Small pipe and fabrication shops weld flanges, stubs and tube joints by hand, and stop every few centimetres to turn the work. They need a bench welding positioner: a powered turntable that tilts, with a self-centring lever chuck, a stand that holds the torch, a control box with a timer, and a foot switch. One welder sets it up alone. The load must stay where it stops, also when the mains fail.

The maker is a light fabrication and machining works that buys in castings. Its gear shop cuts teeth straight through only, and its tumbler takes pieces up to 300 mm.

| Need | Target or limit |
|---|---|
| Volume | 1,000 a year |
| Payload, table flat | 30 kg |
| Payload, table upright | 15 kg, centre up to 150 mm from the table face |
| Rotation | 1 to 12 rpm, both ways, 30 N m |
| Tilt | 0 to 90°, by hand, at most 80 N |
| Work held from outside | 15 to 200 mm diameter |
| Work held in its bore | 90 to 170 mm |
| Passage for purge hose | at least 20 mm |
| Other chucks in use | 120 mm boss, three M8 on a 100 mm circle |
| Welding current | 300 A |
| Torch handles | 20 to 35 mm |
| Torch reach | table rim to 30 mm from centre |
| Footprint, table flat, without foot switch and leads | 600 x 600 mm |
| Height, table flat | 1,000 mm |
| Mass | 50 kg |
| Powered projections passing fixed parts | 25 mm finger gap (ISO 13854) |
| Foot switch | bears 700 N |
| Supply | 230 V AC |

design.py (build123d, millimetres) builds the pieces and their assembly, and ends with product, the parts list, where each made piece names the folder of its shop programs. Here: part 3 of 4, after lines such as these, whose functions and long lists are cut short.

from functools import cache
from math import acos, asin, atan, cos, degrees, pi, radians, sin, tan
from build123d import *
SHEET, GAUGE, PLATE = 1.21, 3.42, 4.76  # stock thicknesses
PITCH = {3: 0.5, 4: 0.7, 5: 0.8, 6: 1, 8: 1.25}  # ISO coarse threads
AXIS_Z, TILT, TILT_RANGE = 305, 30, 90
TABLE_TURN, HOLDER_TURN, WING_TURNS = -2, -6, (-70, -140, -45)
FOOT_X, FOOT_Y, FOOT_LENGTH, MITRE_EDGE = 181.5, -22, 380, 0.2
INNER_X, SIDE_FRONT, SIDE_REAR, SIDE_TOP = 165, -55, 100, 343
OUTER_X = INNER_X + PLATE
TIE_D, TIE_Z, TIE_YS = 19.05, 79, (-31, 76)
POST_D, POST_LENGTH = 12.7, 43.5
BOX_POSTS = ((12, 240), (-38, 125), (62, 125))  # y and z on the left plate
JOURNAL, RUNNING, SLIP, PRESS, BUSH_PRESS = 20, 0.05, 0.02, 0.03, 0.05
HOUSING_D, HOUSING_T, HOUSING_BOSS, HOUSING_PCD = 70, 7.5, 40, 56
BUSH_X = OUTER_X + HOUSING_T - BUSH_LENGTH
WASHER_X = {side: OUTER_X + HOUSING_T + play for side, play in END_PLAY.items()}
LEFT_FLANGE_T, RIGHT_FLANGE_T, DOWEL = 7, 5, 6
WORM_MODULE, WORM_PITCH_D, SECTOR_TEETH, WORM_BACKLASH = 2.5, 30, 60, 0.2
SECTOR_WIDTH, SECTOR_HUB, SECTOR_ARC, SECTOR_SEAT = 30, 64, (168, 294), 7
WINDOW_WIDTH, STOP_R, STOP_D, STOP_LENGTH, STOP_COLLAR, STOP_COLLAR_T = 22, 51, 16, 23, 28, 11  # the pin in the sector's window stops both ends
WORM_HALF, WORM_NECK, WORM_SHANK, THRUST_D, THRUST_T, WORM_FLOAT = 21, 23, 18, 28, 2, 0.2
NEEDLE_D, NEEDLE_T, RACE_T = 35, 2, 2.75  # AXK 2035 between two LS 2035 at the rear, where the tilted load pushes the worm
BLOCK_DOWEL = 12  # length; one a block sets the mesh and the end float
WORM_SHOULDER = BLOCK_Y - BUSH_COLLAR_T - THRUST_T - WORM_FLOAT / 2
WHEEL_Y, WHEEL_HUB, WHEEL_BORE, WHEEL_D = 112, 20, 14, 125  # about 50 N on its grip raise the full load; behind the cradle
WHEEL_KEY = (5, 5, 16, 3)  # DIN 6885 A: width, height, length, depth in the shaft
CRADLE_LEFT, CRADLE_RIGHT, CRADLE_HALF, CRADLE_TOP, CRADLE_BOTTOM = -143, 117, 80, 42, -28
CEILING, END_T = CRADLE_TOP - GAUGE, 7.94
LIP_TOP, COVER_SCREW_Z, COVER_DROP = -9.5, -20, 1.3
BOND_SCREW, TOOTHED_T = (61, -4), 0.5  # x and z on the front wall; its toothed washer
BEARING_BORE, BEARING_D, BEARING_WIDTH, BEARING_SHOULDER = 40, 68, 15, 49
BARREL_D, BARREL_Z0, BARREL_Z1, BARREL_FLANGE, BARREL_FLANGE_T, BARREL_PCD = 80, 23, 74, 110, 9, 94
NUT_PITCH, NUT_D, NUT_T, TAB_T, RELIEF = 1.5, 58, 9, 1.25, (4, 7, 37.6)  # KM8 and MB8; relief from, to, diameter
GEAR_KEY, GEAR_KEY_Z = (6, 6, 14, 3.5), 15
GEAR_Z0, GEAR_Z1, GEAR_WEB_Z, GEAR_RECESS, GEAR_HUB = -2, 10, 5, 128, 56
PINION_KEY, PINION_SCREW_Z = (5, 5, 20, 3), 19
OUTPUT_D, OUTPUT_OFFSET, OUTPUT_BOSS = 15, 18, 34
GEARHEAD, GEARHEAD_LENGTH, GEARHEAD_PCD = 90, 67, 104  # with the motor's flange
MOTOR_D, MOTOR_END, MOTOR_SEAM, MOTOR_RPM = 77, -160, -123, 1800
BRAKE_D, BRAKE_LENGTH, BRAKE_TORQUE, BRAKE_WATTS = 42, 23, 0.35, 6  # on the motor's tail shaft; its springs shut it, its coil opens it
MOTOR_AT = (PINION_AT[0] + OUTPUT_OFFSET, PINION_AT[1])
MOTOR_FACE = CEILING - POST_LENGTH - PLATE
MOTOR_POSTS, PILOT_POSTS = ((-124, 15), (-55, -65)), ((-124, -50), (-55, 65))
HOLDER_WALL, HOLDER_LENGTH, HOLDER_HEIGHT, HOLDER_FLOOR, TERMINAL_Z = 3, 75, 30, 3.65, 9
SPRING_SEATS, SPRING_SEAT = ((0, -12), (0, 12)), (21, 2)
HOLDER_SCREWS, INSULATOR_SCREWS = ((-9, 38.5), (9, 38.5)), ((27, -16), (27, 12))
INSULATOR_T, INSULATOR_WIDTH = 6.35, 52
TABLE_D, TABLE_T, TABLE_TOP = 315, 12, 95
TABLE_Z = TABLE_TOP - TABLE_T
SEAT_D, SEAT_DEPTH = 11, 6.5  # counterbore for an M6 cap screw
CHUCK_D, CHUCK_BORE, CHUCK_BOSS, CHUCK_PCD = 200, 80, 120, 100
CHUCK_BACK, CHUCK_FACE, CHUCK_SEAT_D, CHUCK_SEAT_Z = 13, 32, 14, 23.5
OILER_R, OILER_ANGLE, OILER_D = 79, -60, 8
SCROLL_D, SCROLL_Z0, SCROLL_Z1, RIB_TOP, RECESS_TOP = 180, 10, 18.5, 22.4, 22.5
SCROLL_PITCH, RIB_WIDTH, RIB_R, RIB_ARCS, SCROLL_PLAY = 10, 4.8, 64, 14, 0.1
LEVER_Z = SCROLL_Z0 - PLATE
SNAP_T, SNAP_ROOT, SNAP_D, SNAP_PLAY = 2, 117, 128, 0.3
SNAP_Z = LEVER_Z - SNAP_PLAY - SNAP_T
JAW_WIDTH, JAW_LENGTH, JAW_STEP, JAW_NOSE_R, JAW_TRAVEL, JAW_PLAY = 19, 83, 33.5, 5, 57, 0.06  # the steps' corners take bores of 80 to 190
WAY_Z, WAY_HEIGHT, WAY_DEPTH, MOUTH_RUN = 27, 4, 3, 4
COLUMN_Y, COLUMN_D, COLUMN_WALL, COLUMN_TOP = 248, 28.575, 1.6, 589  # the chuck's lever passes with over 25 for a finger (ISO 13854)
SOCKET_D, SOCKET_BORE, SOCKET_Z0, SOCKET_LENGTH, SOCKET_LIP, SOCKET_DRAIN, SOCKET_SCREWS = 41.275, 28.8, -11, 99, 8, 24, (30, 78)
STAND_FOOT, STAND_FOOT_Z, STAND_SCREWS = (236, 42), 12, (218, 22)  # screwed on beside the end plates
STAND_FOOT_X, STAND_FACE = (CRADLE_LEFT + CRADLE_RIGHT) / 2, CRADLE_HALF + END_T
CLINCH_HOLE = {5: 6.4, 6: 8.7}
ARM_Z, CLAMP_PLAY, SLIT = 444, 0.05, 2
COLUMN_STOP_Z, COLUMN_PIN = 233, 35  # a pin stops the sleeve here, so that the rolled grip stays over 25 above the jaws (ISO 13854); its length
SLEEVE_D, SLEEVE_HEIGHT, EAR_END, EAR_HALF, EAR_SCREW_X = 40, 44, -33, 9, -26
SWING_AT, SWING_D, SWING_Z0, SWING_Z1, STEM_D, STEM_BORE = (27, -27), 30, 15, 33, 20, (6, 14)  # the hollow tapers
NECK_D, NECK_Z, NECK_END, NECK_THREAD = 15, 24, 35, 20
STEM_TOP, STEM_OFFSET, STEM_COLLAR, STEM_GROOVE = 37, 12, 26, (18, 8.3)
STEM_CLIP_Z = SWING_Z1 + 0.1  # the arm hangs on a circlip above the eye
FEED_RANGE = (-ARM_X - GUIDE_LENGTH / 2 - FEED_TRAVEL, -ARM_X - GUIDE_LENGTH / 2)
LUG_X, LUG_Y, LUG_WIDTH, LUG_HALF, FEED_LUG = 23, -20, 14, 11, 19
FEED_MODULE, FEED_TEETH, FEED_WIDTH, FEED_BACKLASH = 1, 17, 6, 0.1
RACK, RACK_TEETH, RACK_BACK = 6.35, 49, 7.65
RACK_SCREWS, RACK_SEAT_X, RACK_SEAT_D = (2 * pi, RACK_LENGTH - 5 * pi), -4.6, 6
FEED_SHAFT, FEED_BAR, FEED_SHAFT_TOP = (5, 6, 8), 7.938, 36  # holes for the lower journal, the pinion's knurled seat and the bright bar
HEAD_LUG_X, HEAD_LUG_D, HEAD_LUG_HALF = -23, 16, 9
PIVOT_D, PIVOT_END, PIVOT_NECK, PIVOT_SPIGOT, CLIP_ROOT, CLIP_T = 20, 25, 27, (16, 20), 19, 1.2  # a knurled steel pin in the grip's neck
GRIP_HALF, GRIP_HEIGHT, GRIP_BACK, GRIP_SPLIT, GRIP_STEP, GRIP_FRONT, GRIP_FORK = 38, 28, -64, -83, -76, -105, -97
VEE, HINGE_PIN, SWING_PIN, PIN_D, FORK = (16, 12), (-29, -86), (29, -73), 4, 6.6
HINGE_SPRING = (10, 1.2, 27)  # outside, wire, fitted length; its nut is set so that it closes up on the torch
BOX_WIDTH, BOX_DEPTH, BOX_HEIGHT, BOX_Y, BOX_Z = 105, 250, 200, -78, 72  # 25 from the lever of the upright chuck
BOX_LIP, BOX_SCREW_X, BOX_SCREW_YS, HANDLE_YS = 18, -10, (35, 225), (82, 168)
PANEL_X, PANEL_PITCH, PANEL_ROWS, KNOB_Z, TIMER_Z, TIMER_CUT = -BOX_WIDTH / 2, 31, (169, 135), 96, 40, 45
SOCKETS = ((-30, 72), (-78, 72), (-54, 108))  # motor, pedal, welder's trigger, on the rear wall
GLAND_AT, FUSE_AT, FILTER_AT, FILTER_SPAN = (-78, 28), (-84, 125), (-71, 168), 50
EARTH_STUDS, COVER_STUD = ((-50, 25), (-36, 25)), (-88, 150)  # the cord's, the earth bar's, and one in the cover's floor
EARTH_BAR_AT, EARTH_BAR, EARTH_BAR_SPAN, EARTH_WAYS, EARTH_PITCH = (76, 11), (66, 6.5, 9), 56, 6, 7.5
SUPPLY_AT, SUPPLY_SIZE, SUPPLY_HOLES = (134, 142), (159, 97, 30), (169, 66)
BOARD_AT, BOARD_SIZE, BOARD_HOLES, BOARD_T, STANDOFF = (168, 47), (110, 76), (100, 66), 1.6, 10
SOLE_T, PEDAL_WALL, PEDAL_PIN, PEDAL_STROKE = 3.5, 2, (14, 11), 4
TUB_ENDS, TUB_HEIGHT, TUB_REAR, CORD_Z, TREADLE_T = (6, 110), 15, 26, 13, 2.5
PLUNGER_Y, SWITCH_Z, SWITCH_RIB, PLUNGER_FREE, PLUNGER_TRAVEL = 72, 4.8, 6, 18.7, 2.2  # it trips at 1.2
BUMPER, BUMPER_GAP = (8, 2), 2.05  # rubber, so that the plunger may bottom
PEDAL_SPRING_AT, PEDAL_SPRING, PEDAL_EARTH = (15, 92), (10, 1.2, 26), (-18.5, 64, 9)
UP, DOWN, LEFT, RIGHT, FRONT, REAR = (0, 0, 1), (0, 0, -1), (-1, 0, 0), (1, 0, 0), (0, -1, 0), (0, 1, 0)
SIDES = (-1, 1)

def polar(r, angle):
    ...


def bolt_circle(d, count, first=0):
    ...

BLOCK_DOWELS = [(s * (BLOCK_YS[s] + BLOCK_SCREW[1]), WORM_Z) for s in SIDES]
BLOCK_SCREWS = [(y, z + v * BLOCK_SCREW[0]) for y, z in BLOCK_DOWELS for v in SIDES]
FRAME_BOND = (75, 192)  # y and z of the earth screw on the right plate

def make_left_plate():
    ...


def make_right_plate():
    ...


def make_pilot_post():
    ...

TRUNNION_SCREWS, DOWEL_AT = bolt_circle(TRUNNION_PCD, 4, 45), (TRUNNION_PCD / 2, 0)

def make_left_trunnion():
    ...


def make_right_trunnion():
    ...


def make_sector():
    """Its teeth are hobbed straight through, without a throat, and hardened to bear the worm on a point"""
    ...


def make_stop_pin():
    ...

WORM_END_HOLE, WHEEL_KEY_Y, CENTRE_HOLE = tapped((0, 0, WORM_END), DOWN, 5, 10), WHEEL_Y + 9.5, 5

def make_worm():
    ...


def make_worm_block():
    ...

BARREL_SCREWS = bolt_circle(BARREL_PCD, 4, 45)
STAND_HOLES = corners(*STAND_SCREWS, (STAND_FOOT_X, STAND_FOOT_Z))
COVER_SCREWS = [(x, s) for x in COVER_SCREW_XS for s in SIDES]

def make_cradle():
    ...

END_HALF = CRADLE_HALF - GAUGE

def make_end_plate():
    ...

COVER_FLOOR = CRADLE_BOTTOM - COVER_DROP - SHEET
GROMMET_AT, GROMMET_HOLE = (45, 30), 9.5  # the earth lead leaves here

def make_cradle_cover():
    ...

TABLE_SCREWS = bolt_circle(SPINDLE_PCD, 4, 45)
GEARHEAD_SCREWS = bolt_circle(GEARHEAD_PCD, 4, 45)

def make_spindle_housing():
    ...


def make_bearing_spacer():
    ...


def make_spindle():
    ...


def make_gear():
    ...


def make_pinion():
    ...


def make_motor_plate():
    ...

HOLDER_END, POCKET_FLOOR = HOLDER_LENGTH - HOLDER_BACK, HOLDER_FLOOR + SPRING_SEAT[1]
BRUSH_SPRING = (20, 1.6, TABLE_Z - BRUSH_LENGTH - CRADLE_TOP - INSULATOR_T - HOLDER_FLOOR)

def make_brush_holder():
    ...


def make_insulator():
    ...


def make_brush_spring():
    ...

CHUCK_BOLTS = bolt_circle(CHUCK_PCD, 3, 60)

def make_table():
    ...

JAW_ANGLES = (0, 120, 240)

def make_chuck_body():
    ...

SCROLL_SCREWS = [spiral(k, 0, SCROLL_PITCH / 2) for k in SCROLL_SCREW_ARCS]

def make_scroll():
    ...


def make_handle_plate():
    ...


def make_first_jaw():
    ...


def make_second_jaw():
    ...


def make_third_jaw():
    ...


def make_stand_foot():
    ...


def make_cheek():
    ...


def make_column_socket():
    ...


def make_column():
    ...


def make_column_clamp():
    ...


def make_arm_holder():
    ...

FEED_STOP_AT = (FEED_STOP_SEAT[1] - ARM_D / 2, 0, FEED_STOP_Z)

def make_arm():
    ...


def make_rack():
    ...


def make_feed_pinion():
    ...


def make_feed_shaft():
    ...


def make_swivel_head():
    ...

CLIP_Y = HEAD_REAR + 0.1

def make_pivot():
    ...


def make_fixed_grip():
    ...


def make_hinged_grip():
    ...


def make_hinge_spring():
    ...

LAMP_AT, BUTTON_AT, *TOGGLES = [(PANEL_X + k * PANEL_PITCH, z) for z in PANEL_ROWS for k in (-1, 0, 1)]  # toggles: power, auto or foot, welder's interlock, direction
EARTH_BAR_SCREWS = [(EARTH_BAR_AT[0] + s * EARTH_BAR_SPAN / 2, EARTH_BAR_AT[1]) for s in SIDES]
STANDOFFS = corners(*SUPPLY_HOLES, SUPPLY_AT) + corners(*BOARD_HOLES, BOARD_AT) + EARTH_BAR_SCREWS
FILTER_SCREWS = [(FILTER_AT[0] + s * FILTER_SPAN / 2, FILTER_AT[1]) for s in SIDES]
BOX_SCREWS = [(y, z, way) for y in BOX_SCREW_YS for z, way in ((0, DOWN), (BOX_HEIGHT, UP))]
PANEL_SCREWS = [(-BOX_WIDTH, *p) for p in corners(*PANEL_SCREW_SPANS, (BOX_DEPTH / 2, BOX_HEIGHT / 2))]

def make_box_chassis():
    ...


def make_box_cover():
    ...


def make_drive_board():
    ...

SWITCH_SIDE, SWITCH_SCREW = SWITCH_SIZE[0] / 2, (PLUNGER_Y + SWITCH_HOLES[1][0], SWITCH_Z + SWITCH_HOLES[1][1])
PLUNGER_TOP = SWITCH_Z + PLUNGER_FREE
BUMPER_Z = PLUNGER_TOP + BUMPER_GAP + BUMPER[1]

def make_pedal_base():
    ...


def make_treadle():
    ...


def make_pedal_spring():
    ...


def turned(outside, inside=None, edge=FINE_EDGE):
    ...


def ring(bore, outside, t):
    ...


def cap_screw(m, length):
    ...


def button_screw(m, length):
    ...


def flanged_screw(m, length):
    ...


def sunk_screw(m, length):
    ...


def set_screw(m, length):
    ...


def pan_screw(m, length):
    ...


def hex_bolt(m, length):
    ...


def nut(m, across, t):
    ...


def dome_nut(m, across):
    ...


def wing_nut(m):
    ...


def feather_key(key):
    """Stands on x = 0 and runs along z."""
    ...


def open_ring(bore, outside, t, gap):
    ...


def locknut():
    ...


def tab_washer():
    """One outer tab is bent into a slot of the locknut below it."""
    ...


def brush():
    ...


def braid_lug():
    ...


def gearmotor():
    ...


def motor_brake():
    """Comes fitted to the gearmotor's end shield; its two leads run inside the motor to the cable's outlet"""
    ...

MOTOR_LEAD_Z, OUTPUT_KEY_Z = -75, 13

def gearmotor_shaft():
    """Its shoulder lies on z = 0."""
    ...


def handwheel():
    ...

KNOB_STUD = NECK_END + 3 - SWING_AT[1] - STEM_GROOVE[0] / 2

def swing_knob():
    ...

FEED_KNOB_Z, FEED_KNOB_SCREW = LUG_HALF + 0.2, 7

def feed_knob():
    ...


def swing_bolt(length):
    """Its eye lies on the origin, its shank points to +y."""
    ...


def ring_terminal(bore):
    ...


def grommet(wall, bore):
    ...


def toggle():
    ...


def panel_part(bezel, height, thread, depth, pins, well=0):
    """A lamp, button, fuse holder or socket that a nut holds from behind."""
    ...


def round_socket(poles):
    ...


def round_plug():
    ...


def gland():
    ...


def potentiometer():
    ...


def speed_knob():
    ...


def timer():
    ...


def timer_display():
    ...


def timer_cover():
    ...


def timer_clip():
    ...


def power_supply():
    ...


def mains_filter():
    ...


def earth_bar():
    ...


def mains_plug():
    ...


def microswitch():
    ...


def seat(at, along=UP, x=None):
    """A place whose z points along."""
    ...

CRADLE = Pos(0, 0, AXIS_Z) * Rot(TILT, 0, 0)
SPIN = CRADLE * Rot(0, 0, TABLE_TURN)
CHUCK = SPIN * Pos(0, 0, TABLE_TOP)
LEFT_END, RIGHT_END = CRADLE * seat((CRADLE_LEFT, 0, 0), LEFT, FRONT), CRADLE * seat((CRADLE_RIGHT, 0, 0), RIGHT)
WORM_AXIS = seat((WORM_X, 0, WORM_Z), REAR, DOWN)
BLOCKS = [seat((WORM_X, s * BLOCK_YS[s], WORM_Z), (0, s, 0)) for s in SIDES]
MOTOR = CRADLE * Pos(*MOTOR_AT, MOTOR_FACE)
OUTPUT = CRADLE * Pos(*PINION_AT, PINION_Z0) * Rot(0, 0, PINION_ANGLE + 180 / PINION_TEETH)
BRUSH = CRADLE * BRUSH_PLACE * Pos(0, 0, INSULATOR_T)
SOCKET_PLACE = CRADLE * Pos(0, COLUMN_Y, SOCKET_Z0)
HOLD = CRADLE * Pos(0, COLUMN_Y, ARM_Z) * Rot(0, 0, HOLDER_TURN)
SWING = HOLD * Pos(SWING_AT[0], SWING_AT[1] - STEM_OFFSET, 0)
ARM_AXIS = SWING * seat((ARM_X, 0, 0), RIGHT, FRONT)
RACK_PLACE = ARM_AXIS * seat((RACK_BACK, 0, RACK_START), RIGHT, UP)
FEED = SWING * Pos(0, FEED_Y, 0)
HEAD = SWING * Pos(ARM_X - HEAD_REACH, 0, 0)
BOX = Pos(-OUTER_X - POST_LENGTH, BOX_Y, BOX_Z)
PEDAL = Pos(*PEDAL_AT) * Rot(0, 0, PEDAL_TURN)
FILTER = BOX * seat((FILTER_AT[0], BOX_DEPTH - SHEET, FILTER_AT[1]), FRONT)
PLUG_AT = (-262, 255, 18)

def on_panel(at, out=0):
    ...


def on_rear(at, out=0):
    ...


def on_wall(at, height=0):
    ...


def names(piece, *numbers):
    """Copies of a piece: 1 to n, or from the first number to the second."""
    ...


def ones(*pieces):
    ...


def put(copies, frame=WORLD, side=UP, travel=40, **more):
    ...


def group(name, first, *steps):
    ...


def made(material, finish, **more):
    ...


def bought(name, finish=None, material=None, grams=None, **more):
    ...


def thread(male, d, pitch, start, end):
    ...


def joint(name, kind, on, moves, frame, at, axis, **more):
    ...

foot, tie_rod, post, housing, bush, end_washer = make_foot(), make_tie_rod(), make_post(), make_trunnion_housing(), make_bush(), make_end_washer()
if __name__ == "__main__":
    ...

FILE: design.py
    worm_block, end_plate, cheek, pilot_post, brush_spring = make_worm_block(), make_end_plate(), make_cheek(), make_pilot_post(), make_brush_spring()
    cap_screw, button_screw, sunk_screw, pan_screw, hex_bolt = map(cache, (cap_screw, button_screw, sunk_screw, pan_screw, hex_bolt))
    nut, wing_nut, ring, turned, toggle, ring_terminal = map(cache, (nut, wing_nut, ring, turned, toggle, ring_terminal))
    bearing_zs = (BARREL_Z0, BARREL_Z1 - BEARING_WIDTH)
    clamp_lugs = [(SWING * Pos(s * LUG_X, LUG_Y, 0), LUG_HALF) for s in SIDES] + [(HEAD * seat((HEAD_LUG_X, 0, 0), DOWN), HEAD_LUG_HALF)]
    long_screw, circlip = clamp_lugs[1][0] * Pos(0, 0, LUG_HALF), open_ring(CLIP_ROOT, 23.6, CLIP_T, 3)
    hinge_nut_y = GRIP_BACK + HINGE_SPRING[2]
    bond_lug = CRADLE * seat((BOND_SCREW[0], GAUGE - CRADLE_HALF + TOOTHED_T, BOND_SCREW[1]), REAR)
    frame_lug = seat((INNER_X - TOOTHED_T, *FRAME_BOND), LEFT, DOWN)
    cord_lug, branch_lug = (BOX * seat((x, BOX_DEPTH - SHEET - TOOTHED_T, z), FRONT, UP) for x, z in EARTH_STUDS)
    cover_lug = BOX * seat((*COVER_STUD, SHEET + TOOTHED_T), UP, REAR)
    pedal_lug = PEDAL * Pos(0, 0, TOOTHED_T) * seat(PEDAL_EARTH, UP, REAR)
    earth_lugs = (bond_lug, cord_lug, branch_lug, cover_lug, frame_lug, pedal_lug)
    MOTOR_SOCKET, PEDAL_SOCKET, WELDER_SOCKET = SOCKETS

    assembly = Compound(children=[
        *[Pos(s * FOOT_X, FOOT_Y) * foot for s in SIDES],  # Foot
        seat((-INNER_X, 0, 0), LEFT, FRONT) * make_left_plate(),  # Left plate-1
        seat((INNER_X, 0, 0), RIGHT) * make_right_plate(),  # Right plate-1

        *[seat((-INNER_X, y, TIE_Z), RIGHT) * tie_rod for y in TIE_YS],  # Tie rod
        *[seat((s * OUTER_X, y, TIE_Z), (s, 0, 0)) * cap_screw(8, 20) for s in SIDES for y in TIE_YS],  # Tie rod screw
        *[seat((s * OUTER_X, 0, AXIS_Z), (s, 0, 0)) * housing for s in SIDES],  # Trunnion housing
        *[seat((s * INNER_X, y, AXIS_Z + z), (-s, 0, 0)) * cap_screw(6, 12) for s in SIDES for y, z in bolt_circle(HOUSING_PCD, 4)],  # Housing screw
        *[place * bush for place in (*[seat((s * BUSH_X, 0, AXIS_Z), (s, 0, 0)) for s in SIDES], *BLOCKS)],  # Bush
        *[place * worm_block for place in BLOCKS],  # Worm block
        *[seat((OUTER_X, y, z), RIGHT) * cap_screw(6, 12) for y, z in BLOCK_SCREWS],  # Block screw
        *[seat((OUTER_X, y, z), LEFT) * turned((0, DOWEL, BLOCK_DOWEL)) for y, z in BLOCK_DOWELS],  # Block dowel
        seat((INNER_X, 0, AXIS_Z - STOP_R), LEFT) * make_stop_pin(),  # Stop pin-1
        seat((OUTER_X, 0, AXIS_Z - STOP_R), RIGHT) * cap_screw(8, 16),  # Stop screw-1
        WORM_AXIS * make_worm(),  # Worm-1
        WORM_AXIS * Pos(0, 0, -WORM_SHOULDER - THRUST_T) * ring(JOURNAL, THRUST_D, THRUST_T),  # Thrust washer-1
        *[WORM_AXIS * Pos(0, 0, WORM_SHOULDER + z) * ring(JOURNAL, NEEDLE_D, RACE_T) for z in (0, RACE_T + NEEDLE_T + WORM_FLOAT / 2)],  # Thrust race
        WORM_AXIS * Pos(0, 0, WORM_SHOULDER + RACE_T) * ring(JOURNAL, NEEDLE_D, NEEDLE_T),  # Needle thrust bearing-1
        WORM_AXIS * Pos(WHEEL_BORE / 2 - WHEEL_KEY[3], 0, WHEEL_KEY_Y) * feather_key(WHEEL_KEY),  # Handwheel key-1
        WORM_AXIS * Pos(0, 0, WHEEL_Y) * handwheel(),  # Handwheel-1
        WORM_AXIS * Pos(0, 0, WHEEL_Y + WHEEL_HUB) * ring(5.3, 20, 1.5),  # Handwheel washer-1
        WORM_AXIS * Pos(0, 0, WHEEL_Y + WHEEL_HUB + 1.5) * cap_screw(5, 10),  # Handwheel screw-1

        CRADLE * make_cradle(),  # Cradle-1
        *[end * Pos(0, 0, -END_T) * end_plate for end in (LEFT_END, RIGHT_END)],  # End plate
        CRADLE * make_cradle_cover(),  # Cradle cover-1
        *[CRADLE * seat((x, s * (CRADLE_HALF + SHEET), COVER_SCREW_Z), (0, s, 0)) * pan_screw(3, 10) for x, s in COVER_SCREWS],  # Cover screw
        LEFT_END * make_left_trunnion(),  # Left trunnion-1
        *[LEFT_END * Pos(*p, LEFT_FLANGE_T) * sunk_screw(6, 16) for p in TRUNNION_SCREWS],  # Trunnion screw
        RIGHT_END * make_right_trunnion(),  # Right trunnion-1
        RIGHT_END * Pos(0, 0, RIGHT_FLANGE_T) * make_sector(),  # Sector-1
        RIGHT_END * Pos(*DOWEL_AT, -END_T) * turned((0, DOWEL, 24)),  # Sector dowel-1
        *[RIGHT_END * Pos(*p, RIGHT_FLANGE_T + SECTOR_WIDTH - SECTOR_SEAT) * cap_screw(6, 35) for p in TRUNNION_SCREWS],  # Sector screw
        *[seat((s * WASHER_X[s], 0, AXIS_Z), (s, 0, 0)) * end_washer for s in SIDES],  # End washer
        *[seat((s * (WASHER_X[s] + GAUGE), 0, AXIS_Z), (s, 0, 0)) * cap_screw(6, 12) for s in SIDES],  # End screw
        CRADLE * make_spindle_housing(),  # Spindle housing-1
        *[CRADLE * seat((*p, CEILING), DOWN) * cap_screw(6, 12) for p in BARREL_SCREWS],  # Spindle housing screw
        *[CRADLE * Pos(0, 0, z) * turned((0, BEARING_D, BEARING_WIDTH), (0, BEARING_SHOULDER + 1.2, BEARING_WIDTH)) for z in bearing_zs],  # Bearing outer ring
        *[CRADLE * Pos(0, 0, z) * turned((0, BEARING_SHOULDER + 1, BEARING_WIDTH), (0, BEARING_BORE, BEARING_WIDTH)) for z in bearing_zs],  # Bearing inner ring
        SPIN * Pos(0, 0, BARREL_Z0 + BEARING_WIDTH) * make_bearing_spacer(),  # Bearing spacer-1
        SPIN * make_spindle(),  # Spindle-1
        SPIN * Pos(BEARING_BORE / 2 - GEAR_KEY[3], 0, GEAR_KEY_Z) * feather_key(GEAR_KEY),  # Gear key-1
        SPIN * make_gear(),  # Gear-1
        SPIN * Pos(0, 0, GEAR_WEB_Z - TAB_T) * tab_washer(),  # Tab washer-1
        SPIN * Pos(0, 0, GEAR_WEB_Z - TAB_T - NUT_T) * locknut(),  # Locknut-1
        *[CRADLE * Pos(*p, CEILING - POST_LENGTH) * post for p in MOTOR_POSTS],  # Post
        *[CRADLE * Pos(*p, CRADLE_TOP) * button_screw(6, 12) for p in MOTOR_POSTS],  # Post screw
        *[CRADLE * seat((*p, MOTOR_FACE), DOWN) * button_screw(6, 12) for p in MOTOR_POSTS],  # Post screw
        *[CRADLE * Pos(*p, CEILING - POST_LENGTH) * pilot_post for p in PILOT_POSTS],  # Pilot post
        *[CRADLE * seat((*p, z), side) * flanged_screw(6, 12) for z, side in ((CRADLE_TOP, UP), (MOTOR_FACE, DOWN)) for p in PILOT_POSTS],  # Pilot post screw
        CRADLE * Pos(0, 0, MOTOR_FACE) * make_motor_plate(),  # Motor plate-1
        MOTOR * gearmotor(),  # Gearmotor-1
        OUTPUT * gearmotor_shaft(),  # Gearmotor shaft-1
        CRADLE * Pos(*MOTOR_AT, MOTOR_END) * motor_brake(),  # Motor brake-1
        *[MOTOR * Pos(*p, PLATE) * sunk_screw(6, 80) for p in GEARHEAD_SCREWS],  # Gearhead screw
        *[MOTOR * seat((*p, -GEARHEAD_LENGTH), DOWN) * nut(6, 10, 7) for p in GEARHEAD_SCREWS],  # Gearhead nut
        OUTPUT * Pos(OUTPUT_D / 2 - PINION_KEY[3], 0, OUTPUT_KEY_Z) * feather_key(PINION_KEY),  # Pinion key-1
        OUTPUT * make_pinion(),  # Pinion-1
        OUTPUT * seat((OUTPUT_D / 2 - PINION_KEY[3] + PINION_KEY[1] + 5, 0, PINION_SCREW_Z), RIGHT) * set_screw(5, 5),  # Pinion screw-1

        BRUSH * Pos(0, 0, -INSULATOR_T) * make_insulator(),  # Insulator-1
        *[BRUSH * Pos(*p) * cap_screw(5, 12) for p in INSULATOR_SCREWS],  # Insulator screw
        *[BRUSH * seat((*p, -INSULATOR_T - GAUGE), DOWN) * turned((-0.9, CLINCH_HOLE[5], 0, 8.7, 2), (-0.9, 5, 2), 0.1) for p in INSULATOR_SCREWS],  # Insulator nut
        BRUSH * make_brush_holder(),  # Brush holder-1
        *[BRUSH * seat((*p, -INSULATOR_T), DOWN) * cap_screw(5, 12) for p in HOLDER_SCREWS],  # Brush holder screw
        *[BRUSH * Pos(*p, HOLDER_FLOOR) * brush_spring for p in SPRING_SEATS],  # Brush spring
        BRUSH * Pos(0, 0, HOLDER_FLOOR + BRUSH_SPRING[2]) * brush(),  # Brush-1
        BRUSH * seat((0, HOLDER_END, TERMINAL_Z), REAR, UP) * braid_lug(),  # Braid lug-1
        BRUSH * seat((0, HOLDER_END + 2, TERMINAL_Z), REAR) * ring(8.4, 16, 1.6),  # Terminal washer-1
        BRUSH * seat((0, HOLDER_END + 3.6, TERMINAL_Z), REAR) * hex_bolt(8, 16),  # Terminal bolt-1
        *[lug * seat((0, 0, -TOOTHED_T - wall), DOWN) * pan_screw(4, 10) for lug, wall in zip(earth_lugs, (GAUGE, SHEET, SHEET, SHEET))],  # Earth screw
        *[lug * Pos(0, 0, -TOOTHED_T) * ring(4.3, 8, TOOTHED_T) for lug in earth_lugs],  # Earth washer
        *[lug * ring_terminal(4) for lug in earth_lugs],  # Earth lug
        *[lug * Pos(0, 0, 0.8) * nut(4, 7, 3.2) for lug in earth_lugs[:4]],  # Earth nut
        frame_lug * Pos(0, 0, 0.8) * pan_screw(4, 6),  # Frame earth screw-1
        pedal_lug * Pos(0, 0, 0.8) * pan_screw(4, 10),  # Pedal earth screw-1
        CRADLE * seat((*GROMMET_AT, COVER_FLOOR), DOWN) * grommet(SHEET, 5),  # Cradle grommet-1

        SPIN * Pos(0, 0, TABLE_Z) * make_table(),  # Table-1
        *[SPIN * Pos(*p, TABLE_TOP - SEAT_DEPTH) * cap_screw(6, 12) for p in TABLE_SCREWS],  # Table screw
        CHUCK * make_chuck_body(),  # Chuck body-1
        *[CHUCK * Pos(*p, CHUCK_SEAT_Z) * cap_screw(8, 35) for p in CHUCK_BOLTS],  # Chuck bolt
        CHUCK * Pos(*polar(OILER_R, OILER_ANGLE), CHUCK_FACE) * turned((-7, OILER_D, 0, 10, 2.5), (-7, 2, 1.5, 4, 2.5)),  # Oiler-1
        CHUCK * make_scroll(),  # Scroll-1
        CHUCK * Pos(0, 0, LEVER_Z) * make_handle_plate(),  # Handle plate-1
        *[CHUCK * seat((*p, LEVER_Z), DOWN) * sunk_screw(4, 12) for p in SCROLL_SCREWS],  # Scroll screw
        CHUCK * Pos(0, 0, SNAP_Z) * open_ring(SNAP_ROOT, SNAP_D, SNAP_T, 8),  # Snap ring-1
        CHUCK * Rot(0, 0, JAW_ANGLES[0]) * Pos(JAW_NOSE_R, 0) * make_first_jaw(),  # First jaw-1
        CHUCK * Rot(0, 0, JAW_ANGLES[1]) * Pos(JAW_NOSE_R, 0) * make_second_jaw(),  # Second jaw-1
        CHUCK * Rot(0, 0, JAW_ANGLES[2]) * Pos(JAW_NOSE_R, 0) * make_third_jaw(),  # Third jaw-1

        CRADLE * seat((STAND_FOOT_X, CRADLE_HALF, STAND_FOOT_Z), REAR) * make_stand_foot(),  # Stand foot-1
        *[CRADLE * seat((x, 0, 0), RIGHT) * cheek for x in (-SOCKET_D / 2 - PLATE, SOCKET_D / 2)],  # Cheek
        *[CRADLE * seat((x, END_HALF, z), FRONT) * turned((-0.9, CLINCH_HOLE[6], 0, 11, 4), (-0.9, 6, 4), 0.1) for x, z in STAND_HOLES],  # Clinch nut
        *[CRADLE * seat((x, STAND_FACE, z), REAR) * cap_screw(6, 16) for x, z in STAND_HOLES],  # Stand screw
        SOCKET_PLACE * make_column_socket(),  # Column socket-1
        *[SOCKET_PLACE * seat((0, COLUMN_D / 2 + 10, z), REAR) * hex_bolt(6, 10) for z in SOCKET_SCREWS],  # Column screw
        SOCKET_PLACE * Pos(0, 0, SOCKET_LIP) * make_column(),  # Column-1
        CRADLE * seat((-COLUMN_PIN / 2, COLUMN_Y, COLUMN_STOP_Z - PIN_D / 2), RIGHT) * turned((0, PIN_D, COLUMN_PIN), (0, 2.4, COLUMN_PIN), 0.2),  # Column pin-1
        HOLD * make_column_clamp(),  # Column clamp-1
        HOLD * seat((EAR_SCREW_X, -EAR_HALF, SLEEVE_HEIGHT / 2), FRONT) * button_screw(6, 30),  # Sleeve screw-1
        HOLD * seat((EAR_SCREW_X, EAR_HALF, SLEEVE_HEIGHT / 2), REAR, UP) * wing_nut(6),  # Sleeve wing nut-1
        HOLD * seat((SWING_AT[0], NECK_END + 3, NECK_Z), REAR) * swing_knob(),  # Swing knob-1
        SWING * make_arm_holder(),  # Arm holder-1
        SWING * Pos(0, STEM_OFFSET, STEM_CLIP_Z) * Rot(0, 0, 180) * circlip,  # Stem clip-1
        *[lug * Pos(0, 0, half) * button_screw(5, 30) for lug, half in clamp_lugs[::2]],  # Clamp screw
        long_screw * button_screw(5, 45),  # Long clamp screw-1
        long_screw * seat((0, 0, -39.5), DOWN) * dome_nut(5, 8),  # Dome nut-1
        *[lug * seat((0, 0, -half), DOWN, (*polar(1, turn), 0)) * wing_nut(5) for (lug, half), turn in zip(clamp_lugs, WING_TURNS)],  # Clamp wing nut
        FEED * make_feed_shaft(),  # Feed shaft-1
        FEED * Pos(0, 0, -FEED_WIDTH / 2) * Rot(0, 0, 90) * make_feed_pinion(),  # Feed pinion-1
        FEED * Pos(0, 0, FEED_KNOB_Z) * feed_knob(),  # Feed knob-1
        FEED * seat((0, -FEED_BAR / 2 - 5, FEED_KNOB_Z + FEED_KNOB_SCREW), FRONT) * set_screw(4, 5),  # Feed knob screw-1
        ARM_AXIS * make_arm(),  # Arm-1
        RACK_PLACE * make_rack(),  # Rack-1
        *[RACK_PLACE * seat((x, 0, RACK_SEAT_X - RACK_BACK), DOWN) * cap_screw(3, 16) for x in RACK_SCREWS],  # Rack screw
        ARM_AXIS * seat(FEED_STOP_AT, LEFT) * cap_screw(4, 8),  # Feed stop screw-1
        HEAD * make_swivel_head(),  # Swivel head-1
        HEAD * make_fixed_grip(),  # Fixed grip-1
        HEAD * seat((0, 0, 0), REAR) * make_pivot(),  # Pivot-1
        HEAD * seat((0, CLIP_Y, 0), REAR) * circlip,  # Pivot clip-1
        HEAD * make_hinged_grip(),  # Hinged grip-1
        *[HEAD * Pos(*p, -GRIP_HEIGHT / 2) * turned((0, PIN_D, GRIP_HEIGHT), (0, 2.4, GRIP_HEIGHT), 0.2) for p in (HINGE_PIN, SWING_PIN)],  # Grip pin
        HEAD * Pos(*HINGE_PIN) * swing_bolt(60),  # Hinge bolt-1
        HEAD * seat((HINGE_PIN[0], GRIP_BACK, 0), REAR) * make_hinge_spring(),  # Hinge spring-1
        HEAD * seat((HINGE_PIN[0], hinge_nut_y, 0), REAR) * ring(6.4, 12, 1.6),  # Hinge washer-1
        HEAD * seat((HINGE_PIN[0], hinge_nut_y + 1.6, 0), REAR) * nut(6, 10, 7),  # Hinge nut-1
        HEAD * Pos(*SWING_PIN) * Rot(0, 0, 180) * swing_bolt(65),  # Swing bolt-1
        HEAD * seat((SWING_PIN[0], GRIP_FORK, 0), FRONT) * wing_nut(6),  # Grip wing nut-1

        *[seat((-OUTER_X, y, z), LEFT) * post for y, z in BOX_POSTS],  # Post
        *[seat((-INNER_X, y, z), RIGHT) * cap_screw(6, 16) for y, z in BOX_POSTS],  # Box post screw
        on_wall((BOX_POSTS[0][0] - BOX_Y, BOX_POSTS[0][1] - BOX_Z), SHEET) * ring(6.6, 22, 2),  # Post washer-1
        *[on_wall((y - BOX_Y, z - BOX_Z), SHEET + washer) * button_screw(6, 12) for (y, z), washer in zip(BOX_POSTS, (2, 0, 0))],  # Post screw
        BOX * make_box_chassis(),  # Box chassis-1
        BOX * make_box_cover(),  # Box cover-1
        *[BOX * seat((BOX_SCREW_X, y, z), side) * pan_screw(2.9, 6.5) for y, z, side in BOX_SCREWS],  # Box screw
        *[BOX * seat(p, LEFT) * pan_screw(2.9, 6.5) for p in PANEL_SCREWS],  # Box screw
        *[on_wall(p) * ring(3, 4.2, STANDOFF) for p in STANDOFFS],  # Standoff
        on_wall(SUPPLY_AT, STANDOFF) * power_supply(),  # Power supply-1
        on_wall(BOARD_AT, STANDOFF) * make_drive_board(),  # Drive board-1
        *[on_wall(p, STANDOFF + (1.2 if k < 4 else BOARD_T)) * pan_screw(3, 6) for k, p in enumerate(STANDOFFS[:8])],  # Standoff screw
        on_wall(EARTH_BAR_AT, STANDOFF) * earth_bar(),  # Earth bar-1
        *[on_wall(p, STANDOFF + EARTH_BAR[2]) * pan_screw(3, 16) for p in EARTH_BAR_SCREWS],  # Earth bar screw
        on_panel(LAMP_AT) * panel_part(15, 3, 12, 18, [(-3, 0), (3, 0)], 10),  # Pilot lamp-1
        on_panel(LAMP_AT) * turned((0, 10, 8), edge=2),  # Lamp lens-1
        on_panel(BUTTON_AT) * panel_part(18, 4, 12, 18, [(-3, 0), (3, 0)], 12),  # Reset button-1
        on_panel(BUTTON_AT) * turned((0, 12, 9), edge=1),  # Button cap-1
        *[on_panel(p) * toggle() for p in TOGGLES],  # Toggle switch
        *[on_panel(p) * ring(12.1, 17.5, 0.8) for p in TOGGLES],  # Toggle washer
        *[on_panel(p, 0.8) * nut(12, 14, 2.5) for p in TOGGLES],  # Panel nut
        *[place * nut(12, 14, 2.5) for place in (on_panel(LAMP_AT, -SHEET - 2.5), on_panel(BUTTON_AT, -SHEET - 2.5), on_rear(FUSE_AT, -SHEET - 2.5))],  # Panel nut
        on_panel((PANEL_X, KNOB_Z)) * potentiometer(),  # Potentiometer-1
        on_panel((PANEL_X, KNOB_Z)) * nut(10, 13, 2.5),  # Potentiometer nut-1
        on_panel((PANEL_X, KNOB_Z)) * speed_knob(),  # Speed knob-1
        on_panel((PANEL_X, KNOB_Z), 18) * turned((0, 16, 1.5)),  # Knob cap-1
        on_panel((PANEL_X, TIMER_Z)) * timer(),  # Timer-1
        on_panel((PANEL_X, TIMER_Z)) * timer_display(),  # Timer display-1
        on_panel((PANEL_X, TIMER_Z)) * timer_cover(),  # Timer cover-1
        on_panel((PANEL_X, TIMER_Z)) * timer_clip(),  # Timer clip-1
        on_rear(FUSE_AT) * panel_part(15, 9, 12, 26, [(-3, 0), (3, 0)]),  # Fuse holder-1
        on_rear(MOTOR_SOCKET) * round_socket(5),  # Motor socket-1
        on_rear(PEDAL_SOCKET) * round_socket(3),  # Pedal socket-1
        on_rear(WELDER_SOCKET) * round_socket(2),  # Welder socket-1
        *[on_rear(p, -SHEET - 3) * nut(16, 19, 3) for p in SOCKETS],  # Socket nut
        on_rear(MOTOR_SOCKET, 2) * round_plug(),  # Motor plug-1
        on_rear(PEDAL_SOCKET, 2) * round_plug(),  # Pedal plug-1
        on_rear(WELDER_SOCKET, 2) * round_plug(),  # Welder plug-1
        on_rear(GLAND_AT) * gland(),  # Mains gland-1
        on_rear(GLAND_AT, -SHEET - 4) * nut(16, 20, 4),  # Gland nut-1
        FILTER * mains_filter(),  # Mains filter-1
        *[on_rear(p) * pan_screw(3, 6) for p in FILTER_SCREWS],  # Filter screw
        *[on_rear(p, -SHEET - 1 - 2.4) * Rot(0, 0, 30) * nut(3, 5.5, 2.4) for p in FILTER_SCREWS],  # Filter nut
        seat(PLUG_AT, REAR) * mains_plug(),  # Mains plug-1

        PEDAL * make_pedal_base(),  # Pedal base-1
        PEDAL * make_treadle(),  # Treadle-1
        PEDAL * seat((-27.5, *PEDAL_PIN), RIGHT) * turned((0, PIN_D, 55)),  # Pedal pin-1
        PEDAL * Pos(*PEDAL_SPRING_AT, SOLE_T) * make_pedal_spring(),  # Pedal spring-1
        PEDAL * Pos(0, PLUNGER_Y, SWITCH_Z) * microswitch(),  # Microswitch-1
        PEDAL * Pos(0, PLUNGER_Y, PLUNGER_TOP) * turned((-8, 4, 0)),  # Switch plunger-1
        PEDAL * seat((SWITCH_SIDE, *SWITCH_SCREW), RIGHT) * pan_screw(3, 16),  # Switch screw-1
        PEDAL * Pos(0, PLUNGER_Y, BUMPER_Z) * turned((-BUMPER[1], BUMPER[0], 0)),  # Bumper-1
        PEDAL * seat((0, TUB_ENDS[1], CORD_Z), REAR) * grommet(PEDAL_WALL, 5),  # Pedal grommet-1
    ])

    BLUE, BLACK, DARK, ZINC, CAST = "#0f8fd0 paint", "#2b2c30 paint", "blackened steel", "zinc steel", "aluminium"
    MILD, FREE, SHEET_STEEL, ALLOY = "mild steel S235", "free-cutting steel 11SMnPb30", "steel DC01", "aluminium A356"
    pieces = {
        **{name: made(MILD, BLUE) for name in ("Foot", "Left plate", "Right plate")},
        **{name: made(MILD, BLACK) for name in ("Cradle", "End plate", "Stand foot", "Cheek", "Column socket")},
        **{name: made(MILD, DARK) for name in ("Worm block", "Spindle housing", "Motor plate", "Table", "Tie rod")},
        **{name: made(FREE, DARK) for name in ("Post", "Pilot post", "Trunnion housing", "Bearing spacer", "Stop pin")},
        **{name: made("steel C45", DARK) for name in ("Left trunnion", "Right trunnion", "Spindle", "Gear", "Pinion", "Sector", "Scroll")},
        **{name: made("alloy steel 42CrMo4", DARK) for name in ("First jaw", "Second jaw", "Third jaw")},
        **{name: made(ALLOY, CAST) for name in ("Column clamp", "Arm holder", "Swivel head", "Fixed grip", "Hinged grip", "Pedal base", "Treadle")},
        **{name: made(FREE, ZINC) for name in ("Arm", "Pivot", "Feed shaft", "Feed pinion")},
        **{name: made("spring steel", "steel") for name in ("Brush spring", "Hinge spring", "Pedal spring")},
        **{name: made(SHEET_STEEL, BLUE) for name in ("Box chassis", "Box cover")},
        **{name: made("brass C360", "brass") for name in ("Rack", "Brush holder")},
        "Cradle cover": made(SHEET_STEEL, BLACK),
        "End washer": made(MILD, ZINC),
        "Handle plate": made("structural steel S355", DARK),
        "Bush": made("phosphor bronze", "bronze"),
        "Worm": made("case-hardening steel 16MnCr5", "steel"),
        "Chuck body": made("cast iron", "#12a58c paint"),
        "Column": made(MILD, "chrome"),
        "Insulator": made("phenolic laminate", "#6b4226 plastic"),
        "Drive board": made("FR4", "green plastic"),
    }
    for name, piece in pieces.items():
        piece["folder"] = name.lower().replace(" ", "_")

    # Screws in the trunnions, drives and chuck are set with threadlocker.
    black_screws = {
        "Tie rod screw": "ISO4762 M8x20", "Housing screw": "ISO4762 M6x12", "Block screw": "ISO4762 M6x12", "Stop screw": "ISO4762 M8x16", "Handwheel screw": "ISO4762 M5x10",
        "Cover screw": "ISO7045 M3x10", "Trunnion screw": "ISO10642 M6x16", "Sector screw": "ISO4762 M6x35", "End screw": "ISO4762 M6x12", "Spindle housing screw": "ISO4762 M6x12",
        "Post screw": "ISO7380 M6x12", "Gearhead screw": "ISO10642 M6x80", "Pinion screw": "ISO4026 M5x5", "Insulator screw": "ISO4762 M5x12", "Brush holder screw": "ISO4762 M5x12",
        "Earth screw": "ISO7045 M4x10", "Table screw": "ISO4762 M6x12", "Chuck bolt": "ISO4762 M8x35", "Scroll screw": "ISO10642 M4x12", "Stand screw": "ISO4762 M6x16",
        "Column screw": "ISO4017 M6x10", "Feed knob screw": "ISO4026 M4x5", "Box post screw": "ISO4762 M6x16",
    }
    bright_parts = {
        "Gearhead nut": "ISO7040 M6", "Terminal washer": "ISO7089 M8", "Terminal bolt": "ISO4017 M8x16", "Earth nut": "ISO4032 M4", "Frame earth screw": "ISO7045 M4x6",
        "Clinch nut": "CLINCH M6", "Sleeve screw": "ISO7380 M6x30", "Sleeve wing nut": "DIN315 M6", "Clamp screw": "ISO7380 M5x30", "Clamp wing nut": "DIN315 M5",
        "Rack screw": "ISO4762 M3x16", "Insulator nut": "CLINCH M5", "Hinge washer": "ISO7089 M6", "Hinge nut": "ISO7040 M6", "Grip wing nut": "DIN315 M6",
        "Box screw": "TAPPING 2.9x6.5", "Standoff": "STANDOFF M3x10", "Standoff screw": "ISO7045 M3x6", "Filter screw": "ISO7045 M3x6", "Filter nut": "ISO4032 M3",
        "Pedal earth screw": "ISO7045 M4x10", "Switch screw": "ISO7045 M3x16", "Earth bar screw": "ISO7045 M3x16", "Long clamp screw": "ISO7380 M5x45", "Dome nut": "DIN1587 M5",
        "Feed stop screw": "ISO4762 M4x8",
    }
    POLES = {"Motor": 5, "Pedal": 3, "Welder": 2}  # no plug fits another's socket
    GEARMOTOR = f"brushed DC gear motor 110 V 80 W 1800 rpm, 90 mm gearhead 36:1, output 10 N m, with power-off holding brake {BRAKE_TORQUE} N m, 110 V DC {BRAKE_WATTS} W"
    BEARING, LAMP, BUTTON = "ball bearing 6008-2RS/C3 40 x 68 x 15", "pilot lamp 230 V 0.2 W, 12 mm", "push button 250 V 3 A, 12 mm"
    TIMER, KNOB, MICROSWITCH = "preset timer 48 x 48, 230 V 3 W, isolated start and reset inputs, with cover and clip", "skirted knob 28 mm for 6 mm knurled shaft", "microswitch V-15, 250 V 15 A, pin plunger"
    pieces |= {name: bought(size, DARK) for name, size in black_screws.items()} | {name: bought(size, ZINC) for name, size in bright_parts.items()} | {
        "Sector dowel": bought("grooved pin ISO 8740 6 x 24", "steel", "steel"),
        "Pedal pin": bought("grooved pin ISO 8740 4 x 55", ZINC, "steel"),
        "Grip pin": bought("spring pin ISO 8752 4 x 28", DARK, "spring steel"),
        "Column pin": bought("spring pin ISO 8752 4 x 35", DARK, "spring steel"),
        **{name: bought("circlip DIN 471 20 x 1.2", ZINC, "spring steel", flexible=True) for name in ("Pivot clip", "Stem clip")},
        "Block dowel": bought("ISO2338 6x12", "steel"),
        "Pilot post screw": bought("flanged button screw ISO 7380-2 M6 x 12", DARK, "steel", threads=thread(True, 6, PITCH[6], 0, -12)),
        "Tab washer": bought("tab washer MB8 40 x 62 x 1.25", "steel", "steel"),
        "Post washer": bought("large washer DIN 440 6.6 x 22 x 2", ZINC, "steel"),
        "Braid lug": bought("cable lug 50 mm2 M8", "copper", "copper"),
        "Bumper": bought("FOOT 8x2", "black rubber"),
        "Thrust washer": bought("support washer DIN 988 20 x 28 x 2", "steel", "steel"),
        "Needle thrust bearing": bought("needle roller thrust bearing AXK 2035, 20 x 35 x 2", "steel", "steel", 5),
        "Thrust race": bought("raceway washer LS 2035 for needle roller thrust bearing, 20 x 35 x 2.75", "steel", "steel"),
        "Handwheel": bought("handwheel 125 mm with grip, 14 mm keyed bore", "black plastic", "bakelite", 210),
        "Handwheel key": bought("key DIN 6885 A 5 x 5 x 16", "steel", "steel"),
        "Handwheel washer": bought("large washer 5.3 x 20 x 1.5", ZINC, "steel"),
        "Bearing outer ring": bought(BEARING, "steel", "steel", 125),

        "Bearing inner ring": bought(BEARING, "steel", "steel", 70),
        "Gear key": bought("key DIN 6885 A 6 x 6 x 14", "steel", "steel"),
        "Pinion key": bought("key DIN 6885 A 5 x 5 x 20", "steel", "steel"),
        "Locknut": bought("locknut KM8 M40 x 1.5", "steel", "steel", 85, threads=thread(False, BEARING_BORE - SLIP, NUT_PITCH, 0, NUT_T)),
        "Gearmotor": bought(GEARMOTOR, "#56626e paint", "steel", 3000),
        "Gearmotor shaft": bought(GEARMOTOR, "steel", "steel", 90),
        "Motor brake": bought(GEARMOTOR, DARK, "steel", 200),
        "Brush": bought("copper-graphite earth brush 25 x 50 x 20, 300 A, with two flat braids of 20 mm2", "copper", "graphite", 130),
        "Earth washer": bought("toothed lock washer DIN 6798 A 4.3", ZINC, "steel"),
        "Earth lug": bought("ring terminal M4", ZINC, "copper"),
        "Earth bar": bought("brass earth bar 6.5 x 9, six screw terminals", "brass", "brass"),
        "Cradle grommet": bought("grommet 9.5 x 5", "black rubber", "rubber"),
        "Pedal grommet": bought("cord grip grommet 9.5 x 5", "black rubber", "rubber"),
        "Oiler": bought("press-in ball oiler 8 mm", "brass", "brass"),
        "Snap ring": bought("snap ring SW 120 for shafts", DARK, "spring steel", flexible=True),
        "Swing knob": bought("fluted aluminium knob 54 mm with M8 stud", CAST, "aluminium", 85, threads=thread(True, 8, PITCH[8], 0, -KNOB_STUD)),
        "Feed knob": bought("fluted aluminium knob 39 mm, 8 mm bore", CAST, "aluminium", 42, threads=thread(False, 4, PITCH[4], (0, -9.3, FEED_KNOB_SCREW), (0, -4, FEED_KNOB_SCREW))),
        "Hinge bolt": bought("swing bolt M6 x 60", ZINC, "steel", threads=thread(True, 6, PITCH[6], (0, 60, 0), (0, 30, 0))),
        "Swing bolt": bought("swing bolt M6 x 65", ZINC, "steel", threads=thread(True, 6, PITCH[6], (0, 65, 0), (0, 15, 0))),
        "Power supply": bought("enclosed isolating power supply 230 V AC to 110 V DC 150 W, constant-current limit, with mounting brackets", "aluminium", "aluminium", 480),
        "Pilot lamp": bought(LAMP, "black plastic", "PA6", 5, threads=thread(True, 12, 0.75, 0, -18)),
        "Lamp lens": bought(LAMP, "#d0141e plastic", "PC", 1),
        "Reset button": bought(BUTTON, "black plastic", "PA6", 6, threads=thread(True, 12, 0.75, 0, -18)),
        "Button cap": bought(BUTTON, "#14c832 plastic", "PC", 1),
        "Toggle switch": bought("two-pole toggle switch 250 V 6 A, 12 mm bush", "chrome", "bakelite", 24, threads=thread(True, 12, 0.75, 7, -SHEET)),
        "Toggle washer": bought("panel washer 12 x 17.5", "chrome", "brass"),
        "Panel nut": bought("panel nut M12 x 0.75", "chrome", "brass", threads=thread(False, 12, 0.75, 0, 2.5)),
        "Potentiometer": bought("potentiometer 4k7 2 W, insulated shaft", ZINC, "steel", 20, threads=thread(True, 10, 0.75, 5, -SHEET)),
        "Potentiometer nut": bought("panel nut M10 x 0.75", ZINC, "brass", threads=thread(False, 10, 0.75, 0, 2.5)),
        "Speed knob": bought(KNOB, "black plastic", "bakelite", 7),
        "Knob cap": bought(KNOB, "white plastic", "ABS", 1),
        "Timer": bought(TIMER, "#d9d2c3 plastic", "ABS", 140),
        "Timer display": bought(TIMER, "#6e2430 plastic", "PC", 2),
        "Timer cover": bought(TIMER, "clear", "PC", 8),
        "Timer clip": bought("panel clip for 48 x 48 instruments", "white plastic", "PA6", 8),
        "Fuse holder": bought("panel fuse holder 5 x 20 with fuse T2.5A 250 V", "black plastic", "bakelite", 8, threads=thread(True, 12, 0.75, 0, -14)),
        **{f"{name} socket": bought(f"keyed round socket GX16, {poles} female poles, 250 V 5 A", "chrome", "zinc", 9, threads=thread(True, 16, 1, 0, -10) + thread(True, 16, 1, 8, 2))
           for name, poles in POLES.items()},
        "Socket nut": bought("panel nut M16 x 1", "chrome", "brass", threads=thread(False, 16, 1, 0, 3)),
        **{f"{name} plug": bought(f"keyed round plug GX16 with cord clamp, {poles} poles, 250 V 5 A", "chrome", "zinc", 16, threads=thread(False, 16, 1, 0, 6)) for name, poles in POLES.items()},
        "Mains gland": bought("GLAND M16", "black plastic"),
        "Gland nut": bought("gland locknut M16 x 1.5", "black plastic", "PA6", threads=thread(False, 16, 1.5, 0, 4)),
        "Mains filter": bought("mains filter 250 V 3 A", ZINC, "steel", 50),
        "Mains plug": bought("earthed mains plug 250 V 16 A", "black plastic", "PVC", 40),
        "Microswitch": bought(MICROSWITCH, "black plastic", "PBT-GF30", 7),
        "Switch plunger": bought(MICROSWITCH, "red plastic", "PBT-GF30", 0.2),
    }

    bodies = {
        "frame": ones("Left plate"),
        "worm": ones("Worm", "Handwheel", "Handwheel key", "Handwheel washer", "Handwheel screw", "Thrust washer", "Thrust race", "Needle thrust bearing"),
        "cradle": ones("Cradle", "Cradle cover", "Left trunnion", "Right trunnion", "Sector", "Sector dowel", "Spindle housing", "Motor plate", "Gearmotor", "Motor brake", "Insulator", "Brush holder",
                       "Brush", "Braid lug", "Terminal washer", "Terminal bolt", "Earth screw", "Earth washer", "Earth lug", "Earth nut", "Cradle grommet", "Stand foot", "Column socket", "Column", "Column pin")
        + [copy for piece in ("End plate", "End washer", "End screw", "Bearing outer ring", "Insulator screw", "Insulator nut", "Brush holder screw", "Brush spring", "Post", "Pilot post",
                              "Cheek", "Column screw") for copy in names(piece, 2)]
        + [copy for piece in ("Cover screw", "Trunnion screw", "Sector screw", "Spindle housing screw", "Post screw", "Pilot post screw", "Gearhead screw", "Gearhead nut",
                              "Clinch nut", "Stand screw") for copy in names(piece, 4)],
        "pinion": ones("Gearmotor shaft", "Pinion", "Pinion key", "Pinion screw"),
        "table": ones("Spindle", "Bearing spacer", "Gear key", "Gear", "Tab washer", "Locknut", "Table", "Chuck body", "Oiler", "Snap ring") + names("Bearing inner ring", 2) + names("Table screw", 4) + names("Chuck bolt", 3),
        "scroll": ones("Scroll", "Handle plate") + names("Scroll screw", 6),
        "first jaw": ones("First jaw"),
        "second jaw": ones("Second jaw"),
        "third jaw": ones("Third jaw"),
        "column clamp": ones("Column clamp", "Sleeve screw", "Sleeve wing nut", "Swing knob"),
        "arm holder": ones("Arm holder", "Stem clip", "Clamp screw", "Long clamp screw", "Dome nut") + names("Clamp wing nut", 2),
        "feed knob": ones("Feed shaft", "Feed pinion", "Feed knob", "Feed knob screw"),
        "arm": ones("Arm", "Rack", "Feed stop screw", "Swivel head") + names("Rack screw", 2) + ["Clamp screw-2", "Clamp wing nut-3"],
        "torch grip": ones("Fixed grip", "Pivot", "Pivot clip", "Hinge bolt", "Hinge spring", "Hinge washer", "Hinge nut") + ["Grip pin-2"],
        "hinged grip": ones("Hinged grip", "Grip pin"),
        "swing bolt": ones("Swing bolt"),
        "grip nut": ones("Grip wing nut"),
        "treadle": ones("Treadle", "Bumper"),
        "plunger": ones("Switch plunger"),
    }

    WORM_TURNS = (-TILT * SECTOR_TEETH, (TILT_RANGE - TILT) * SECTOR_TEETH)
    SCROLL_TURNS = 360 * JAW_TRAVEL / SCROLL_PITCH
    FEED_RATE = pi * FEED_MODULE * FEED_TEETH / 360
    JAWS = ("First jaw", "Second jaw", "Third jaw")
    joints = [
        joint("handwheel", "hinge", "frame", "worm", WORM_AXIS, (0, 0, 0), DOWN, range=WORM_TURNS),
        joint("tilt", "hinge", "frame", "cradle", CRADLE, (0, 0, 0), RIGHT, range=[-TILT, TILT_RANGE - TILT], holds_by=["Worm-1", "Sector-1"]),
        joint("rotation", "hinge", "cradle", "table", CRADLE, (0, 0, BARREL_Z1), UP),
        joint("pinion", "hinge", "cradle", "pinion", OUTPUT, (0, 0, 0), UP),
        joint("scroll", "hinge", "table", "scroll", CHUCK, (0, 0, SCROLL_Z0), DOWN, range=[0, SCROLL_TURNS], holds_by=["Scroll-1", "First jaw-1"]),
        *[joint(name.lower(), "slide", "table", name.lower(), CHUCK * Rot(0, 0, a), (CHUCK_BOSS / 2, 0, WAY_Z), RIGHT, range=[0, JAW_TRAVEL]) for name, a in zip(JAWS, JAW_ANGLES)],
        joint("torch height", "turn-slide", "cradle", "column clamp", HOLD, (0, 0, 0), UP, range={"slide": [COLUMN_STOP_Z - ARM_Z, COLUMN_TOP - ARM_Z - SLEEVE_HEIGHT], "turn": [-180, 180]},
              comes_out=True, holds_by=["Column clamp-1", "Column-1"]),
        joint("arm swing", "hinge", "column clamp", "arm holder", HOLD, (*SWING_AT, NECK_Z), UP, range=[-10, 78], holds_by=["Swing knob-1", "Arm holder-1"]),
        joint("feed knob", "hinge", "arm holder", "feed knob", FEED, (0, 0, 0), DOWN, range=[v / FEED_RATE for v in FEED_RANGE]),
        joint("arm feed", "slide", "arm holder", "arm", SWING, (0, 0, 0), RIGHT, range=FEED_RANGE, holds_by=["Arm holder-1", "Arm-1"]),
        joint("torch roll", "hinge", "arm", "torch grip", HEAD, (0, 0, 0), REAR, holds_by=["Swivel head-1", "Pivot-1"]),
        joint("grip nut", "screw", "swing bolt", "grip nut", HEAD, (SWING_PIN[0], GRIP_FORK, 0), FRONT, range=[0, 42 * 360], pitch=PITCH[6], comes_out=True),
        joint("swing bolt", "hinge", "torch grip", "swing bolt", HEAD, (*SWING_PIN, 0), UP, range=[0, 150], after={"grip nut": 8 * 360}, holds_by="hand"),
        joint("hinged grip", "hinge", "torch grip", "hinged grip", HEAD, (*HINGE_PIN, 0), DOWN, range=[0, 90], after={"grip nut": 8 * 360, "swing bolt": 90}, holds_by="hand"),
        joint("pedal", "hinge", "frame", "treadle", PEDAL, (0, *PEDAL_PIN), LEFT, range=[0, PEDAL_STROKE]),
        joint("plunger", "slide", "frame", "plunger", PEDAL, (0, PLUNGER_Y, PLUNGER_TOP), DOWN, range=[0, PLUNGER_TRAVEL]),
    ]

    order = [
        *[group(side, f"Foot-{k}", put(f"{side.split()[0].capitalize()} plate-1"), put(f"Trunnion housing-{k}", side=(s, 0, 0)), put(f"Bush-{k}", side=(-s, 0, 0)),
                put(names("Housing screw", 4 * k - 3, 4 * k), side=(-s, 0, 0)), *more)
          for k, s, side, more in ((1, -1, "left side", []), (2, 1, "right side", [put("Stop pin-1", side=LEFT), put("Stop screw-1", side=RIGHT)]))],
        group("drive", ones("Gearmotor", "Gearmotor shaft", "Motor brake"), put("Motor plate-1", MOTOR), put(names("Gearhead screw", 4), MOTOR, UP, 90), put(names("Gearhead nut", 4), MOTOR, DOWN, 15),
              put("Pinion key-1", OUTPUT, RIGHT, 10), put("Pinion-1", OUTPUT), put("Pinion screw-1", OUTPUT, RIGHT, 10)),
        group("brush gear", "Insulator-1", put("Brush holder-1", BRUSH), put(names("Brush holder screw", 2), BRUSH, DOWN), put(names("Brush spring", 2), BRUSH), put("Brush-1", BRUSH),
              put("Braid lug-1", BRUSH, REAR), put("Terminal washer-1", BRUSH, REAR), put("Terminal bolt-1", BRUSH, REAR)),
        group("cradle", "Cradle-1", put(names("End plate", 2), CRADLE, DOWN, 80), put(names("Clinch nut", 4), CRADLE, FRONT, 10), put(names("Insulator nut", 2), CRADLE, DOWN, 10),
              put("Earth screw-1", CRADLE, FRONT), put("Earth washer-1", CRADLE, REAR, 15), put("Earth lug-1", CRADLE, REAR, 15), put("Earth nut-1", CRADLE, REAR, 15),
              put("Spindle housing-1", CRADLE), put(names("Spindle housing screw", 4), CRADLE, DOWN),
              put(["Bearing outer ring-1", "Bearing inner ring-1"], CRADLE, DOWN), put("Bearing spacer-1", CRADLE, UP, 60), put(["Bearing outer ring-2", "Bearing inner ring-2"], CRADLE),
              put("Spindle-1", CRADLE, UP, 120), put("Gear key-1", SPIN, RIGHT, 10), put("Gear-1", CRADLE, DOWN, 70), put("Tab washer-1", CRADLE, DOWN, 50), put("Locknut-1", CRADLE, DOWN),
              put(names("Post", 2) + names("Pilot post", 2), CRADLE, DOWN, 80), put(names("Post screw", 2) + names("Pilot post screw", 2), CRADLE),
              put("@drive", CRADLE, DOWN, 70), put(names("Post screw", 3, 4) + names("Pilot post screw", 3, 4), CRADLE, DOWN),
              put("Cradle cover-1", CRADLE, DOWN, 170), put("Cradle grommet-1", CRADLE, DOWN, 10),
              put(["Cover screw-1", "Cover screw-3"], CRADLE, FRONT), put(["Cover screw-2", "Cover screw-4"], CRADLE, REAR),
              put("@brush gear", CRADLE), put(names("Insulator screw", 2), CRADLE),
              put("Left trunnion-1", side=LEFT), put(names("Trunnion screw", 4), side=LEFT),
              put("Right trunnion-1", side=RIGHT), put("Sector dowel-1", side=RIGHT), put("Sector-1", side=RIGHT, travel=70), put(names("Sector screw", 4), side=RIGHT, travel=50)),
        *[group(f"block {k}", f"Worm block-{k}", put(f"Bush-{k + 2}", BLOCKS[k - 1], DOWN)) for k in (1, 2)],
        group("worm", "Worm-1", put("Thrust washer-1", side=FRONT), *[put(copy, side=REAR, travel=120) for copy in ("Thrust race-1", "Needle thrust bearing-1", "Thrust race-2")],
              put("@block 1", side=FRONT), put("@block 2", side=REAR, travel=120)),
        group("chuck", "Chuck body-1", put("Oiler-1", CHUCK), *[put(f"{name}-1", CHUCK * Rot(0, 0, a), RIGHT, 110) for name, a in zip(JAWS, JAW_ANGLES)],
              put("Scroll-1", CHUCK, DOWN), put("Handle plate-1", CHUCK, DOWN), put(names("Scroll screw", 6), CHUCK, DOWN), put("Snap ring-1", CHUCK, DOWN, 10)),
        group("bracket", "Stand foot-1", put(names("Cheek", 2), CRADLE, REAR), put("Column socket-1", CRADLE, UP, 80)),
        group("hinged grip", "Hinged grip-1", put("Hinge bolt-1", HEAD, REAR), put("Grip pin-1", HEAD)),
        group("torch grip", "Fixed grip-1", put("Pivot-1", HEAD, REAR), put("Swing bolt-1", HEAD, RIGHT), put("Grip pin-2", HEAD), put("@hinged grip", HEAD, FRONT, 70),
              put("Hinge spring-1", HEAD, REAR), put("Hinge washer-1", HEAD, REAR), put("Hinge nut-1", HEAD, REAR), put("Grip wing nut-1", HEAD, FRONT, 50)),
        group("arm", "Arm-1", put("Rack-1", SWING, FRONT), put(names("Rack screw", 2), SWING, REAR), put("Swivel head-1", SWING, LEFT),
              put("Clamp screw-2", SWING, DOWN), put("Clamp wing nut-3", SWING)),
        group("arm holder", "Arm holder-1", put("@arm", SWING, LEFT, 140), put("Feed stop screw-1", SWING, REAR), put("Feed pinion-1", SWING, FRONT), put("Feed shaft-1", SWING),
              put(ones("Clamp screw", "Long clamp screw"), SWING, UP, 50), put(names("Clamp wing nut", 2), SWING, DOWN), put("Dome nut-1", SWING, DOWN)),
        group("torch holder", "Column clamp-1", put("Sleeve screw-1", HOLD, FRONT), put("Sleeve wing nut-1", HOLD, REAR), put("@arm holder", HOLD, DOWN, 60), put("Stem clip-1", HOLD, UP, 15),
              put("Feed knob-1", SWING), put("Feed knob screw-1", SWING, FRONT), put("Swing knob-1", HOLD, REAR, 80), put("@torch grip", HEAD, FRONT, 70), put("Pivot clip-1", HEAD, REAR, 10)),
        group("treadle", "Treadle-1", put("Bumper-1", side=DOWN)),
        group("pedal", "Pedal base-1", put(ones("Microswitch", "Switch plunger")), put("Switch screw-1", PEDAL, RIGHT, 17), put("Pedal grommet-1", PEDAL, REAR, 10),
              put("Earth washer-6"), put("Earth lug-6"), put("Pedal earth screw-1"), put("Pedal spring-1"), put("@treadle"), put("Pedal pin-1", PEDAL, RIGHT, 70)),
        group("box", "Box chassis-1", put(names("Standoff", 10), side=RIGHT, travel=15),
              put(names("Toggle switch", 4), side=REAR, path=[[0, 42, 0], [-120, 0, 0]]), put(names("Toggle washer", 4), side=FRONT), put(names("Panel nut", 4), side=FRONT),
              put(ones("Pilot lamp", "Lamp lens"), side=FRONT), put(ones("Reset button", "Button cap"), side=FRONT), put(names("Panel nut", 5, 6), side=REAR),
              put("Potentiometer-1", side=REAR), put("Potentiometer nut-1", side=FRONT), put(ones("Speed knob", "Knob cap"), side=FRONT),
              put("Fuse holder-1", side=REAR), put("Panel nut-7", side=FRONT), put([f"{name} socket-1" for name in POLES], side=REAR), put(names("Socket nut", 3), side=FRONT),
              put("Mains gland-1", side=REAR), put("Gland nut-1", side=FRONT),
              put(names("Earth screw", 2, 3), side=REAR), *[put(names(piece, 2, 3), side=FRONT) for piece in ("Earth washer", "Earth lug", "Earth nut")]),
        group("box cover", "Box cover-1", put("Earth screw-4", side=DOWN), put("Earth washer-4"), put("Earth lug-4"), put("Earth nut-4")),
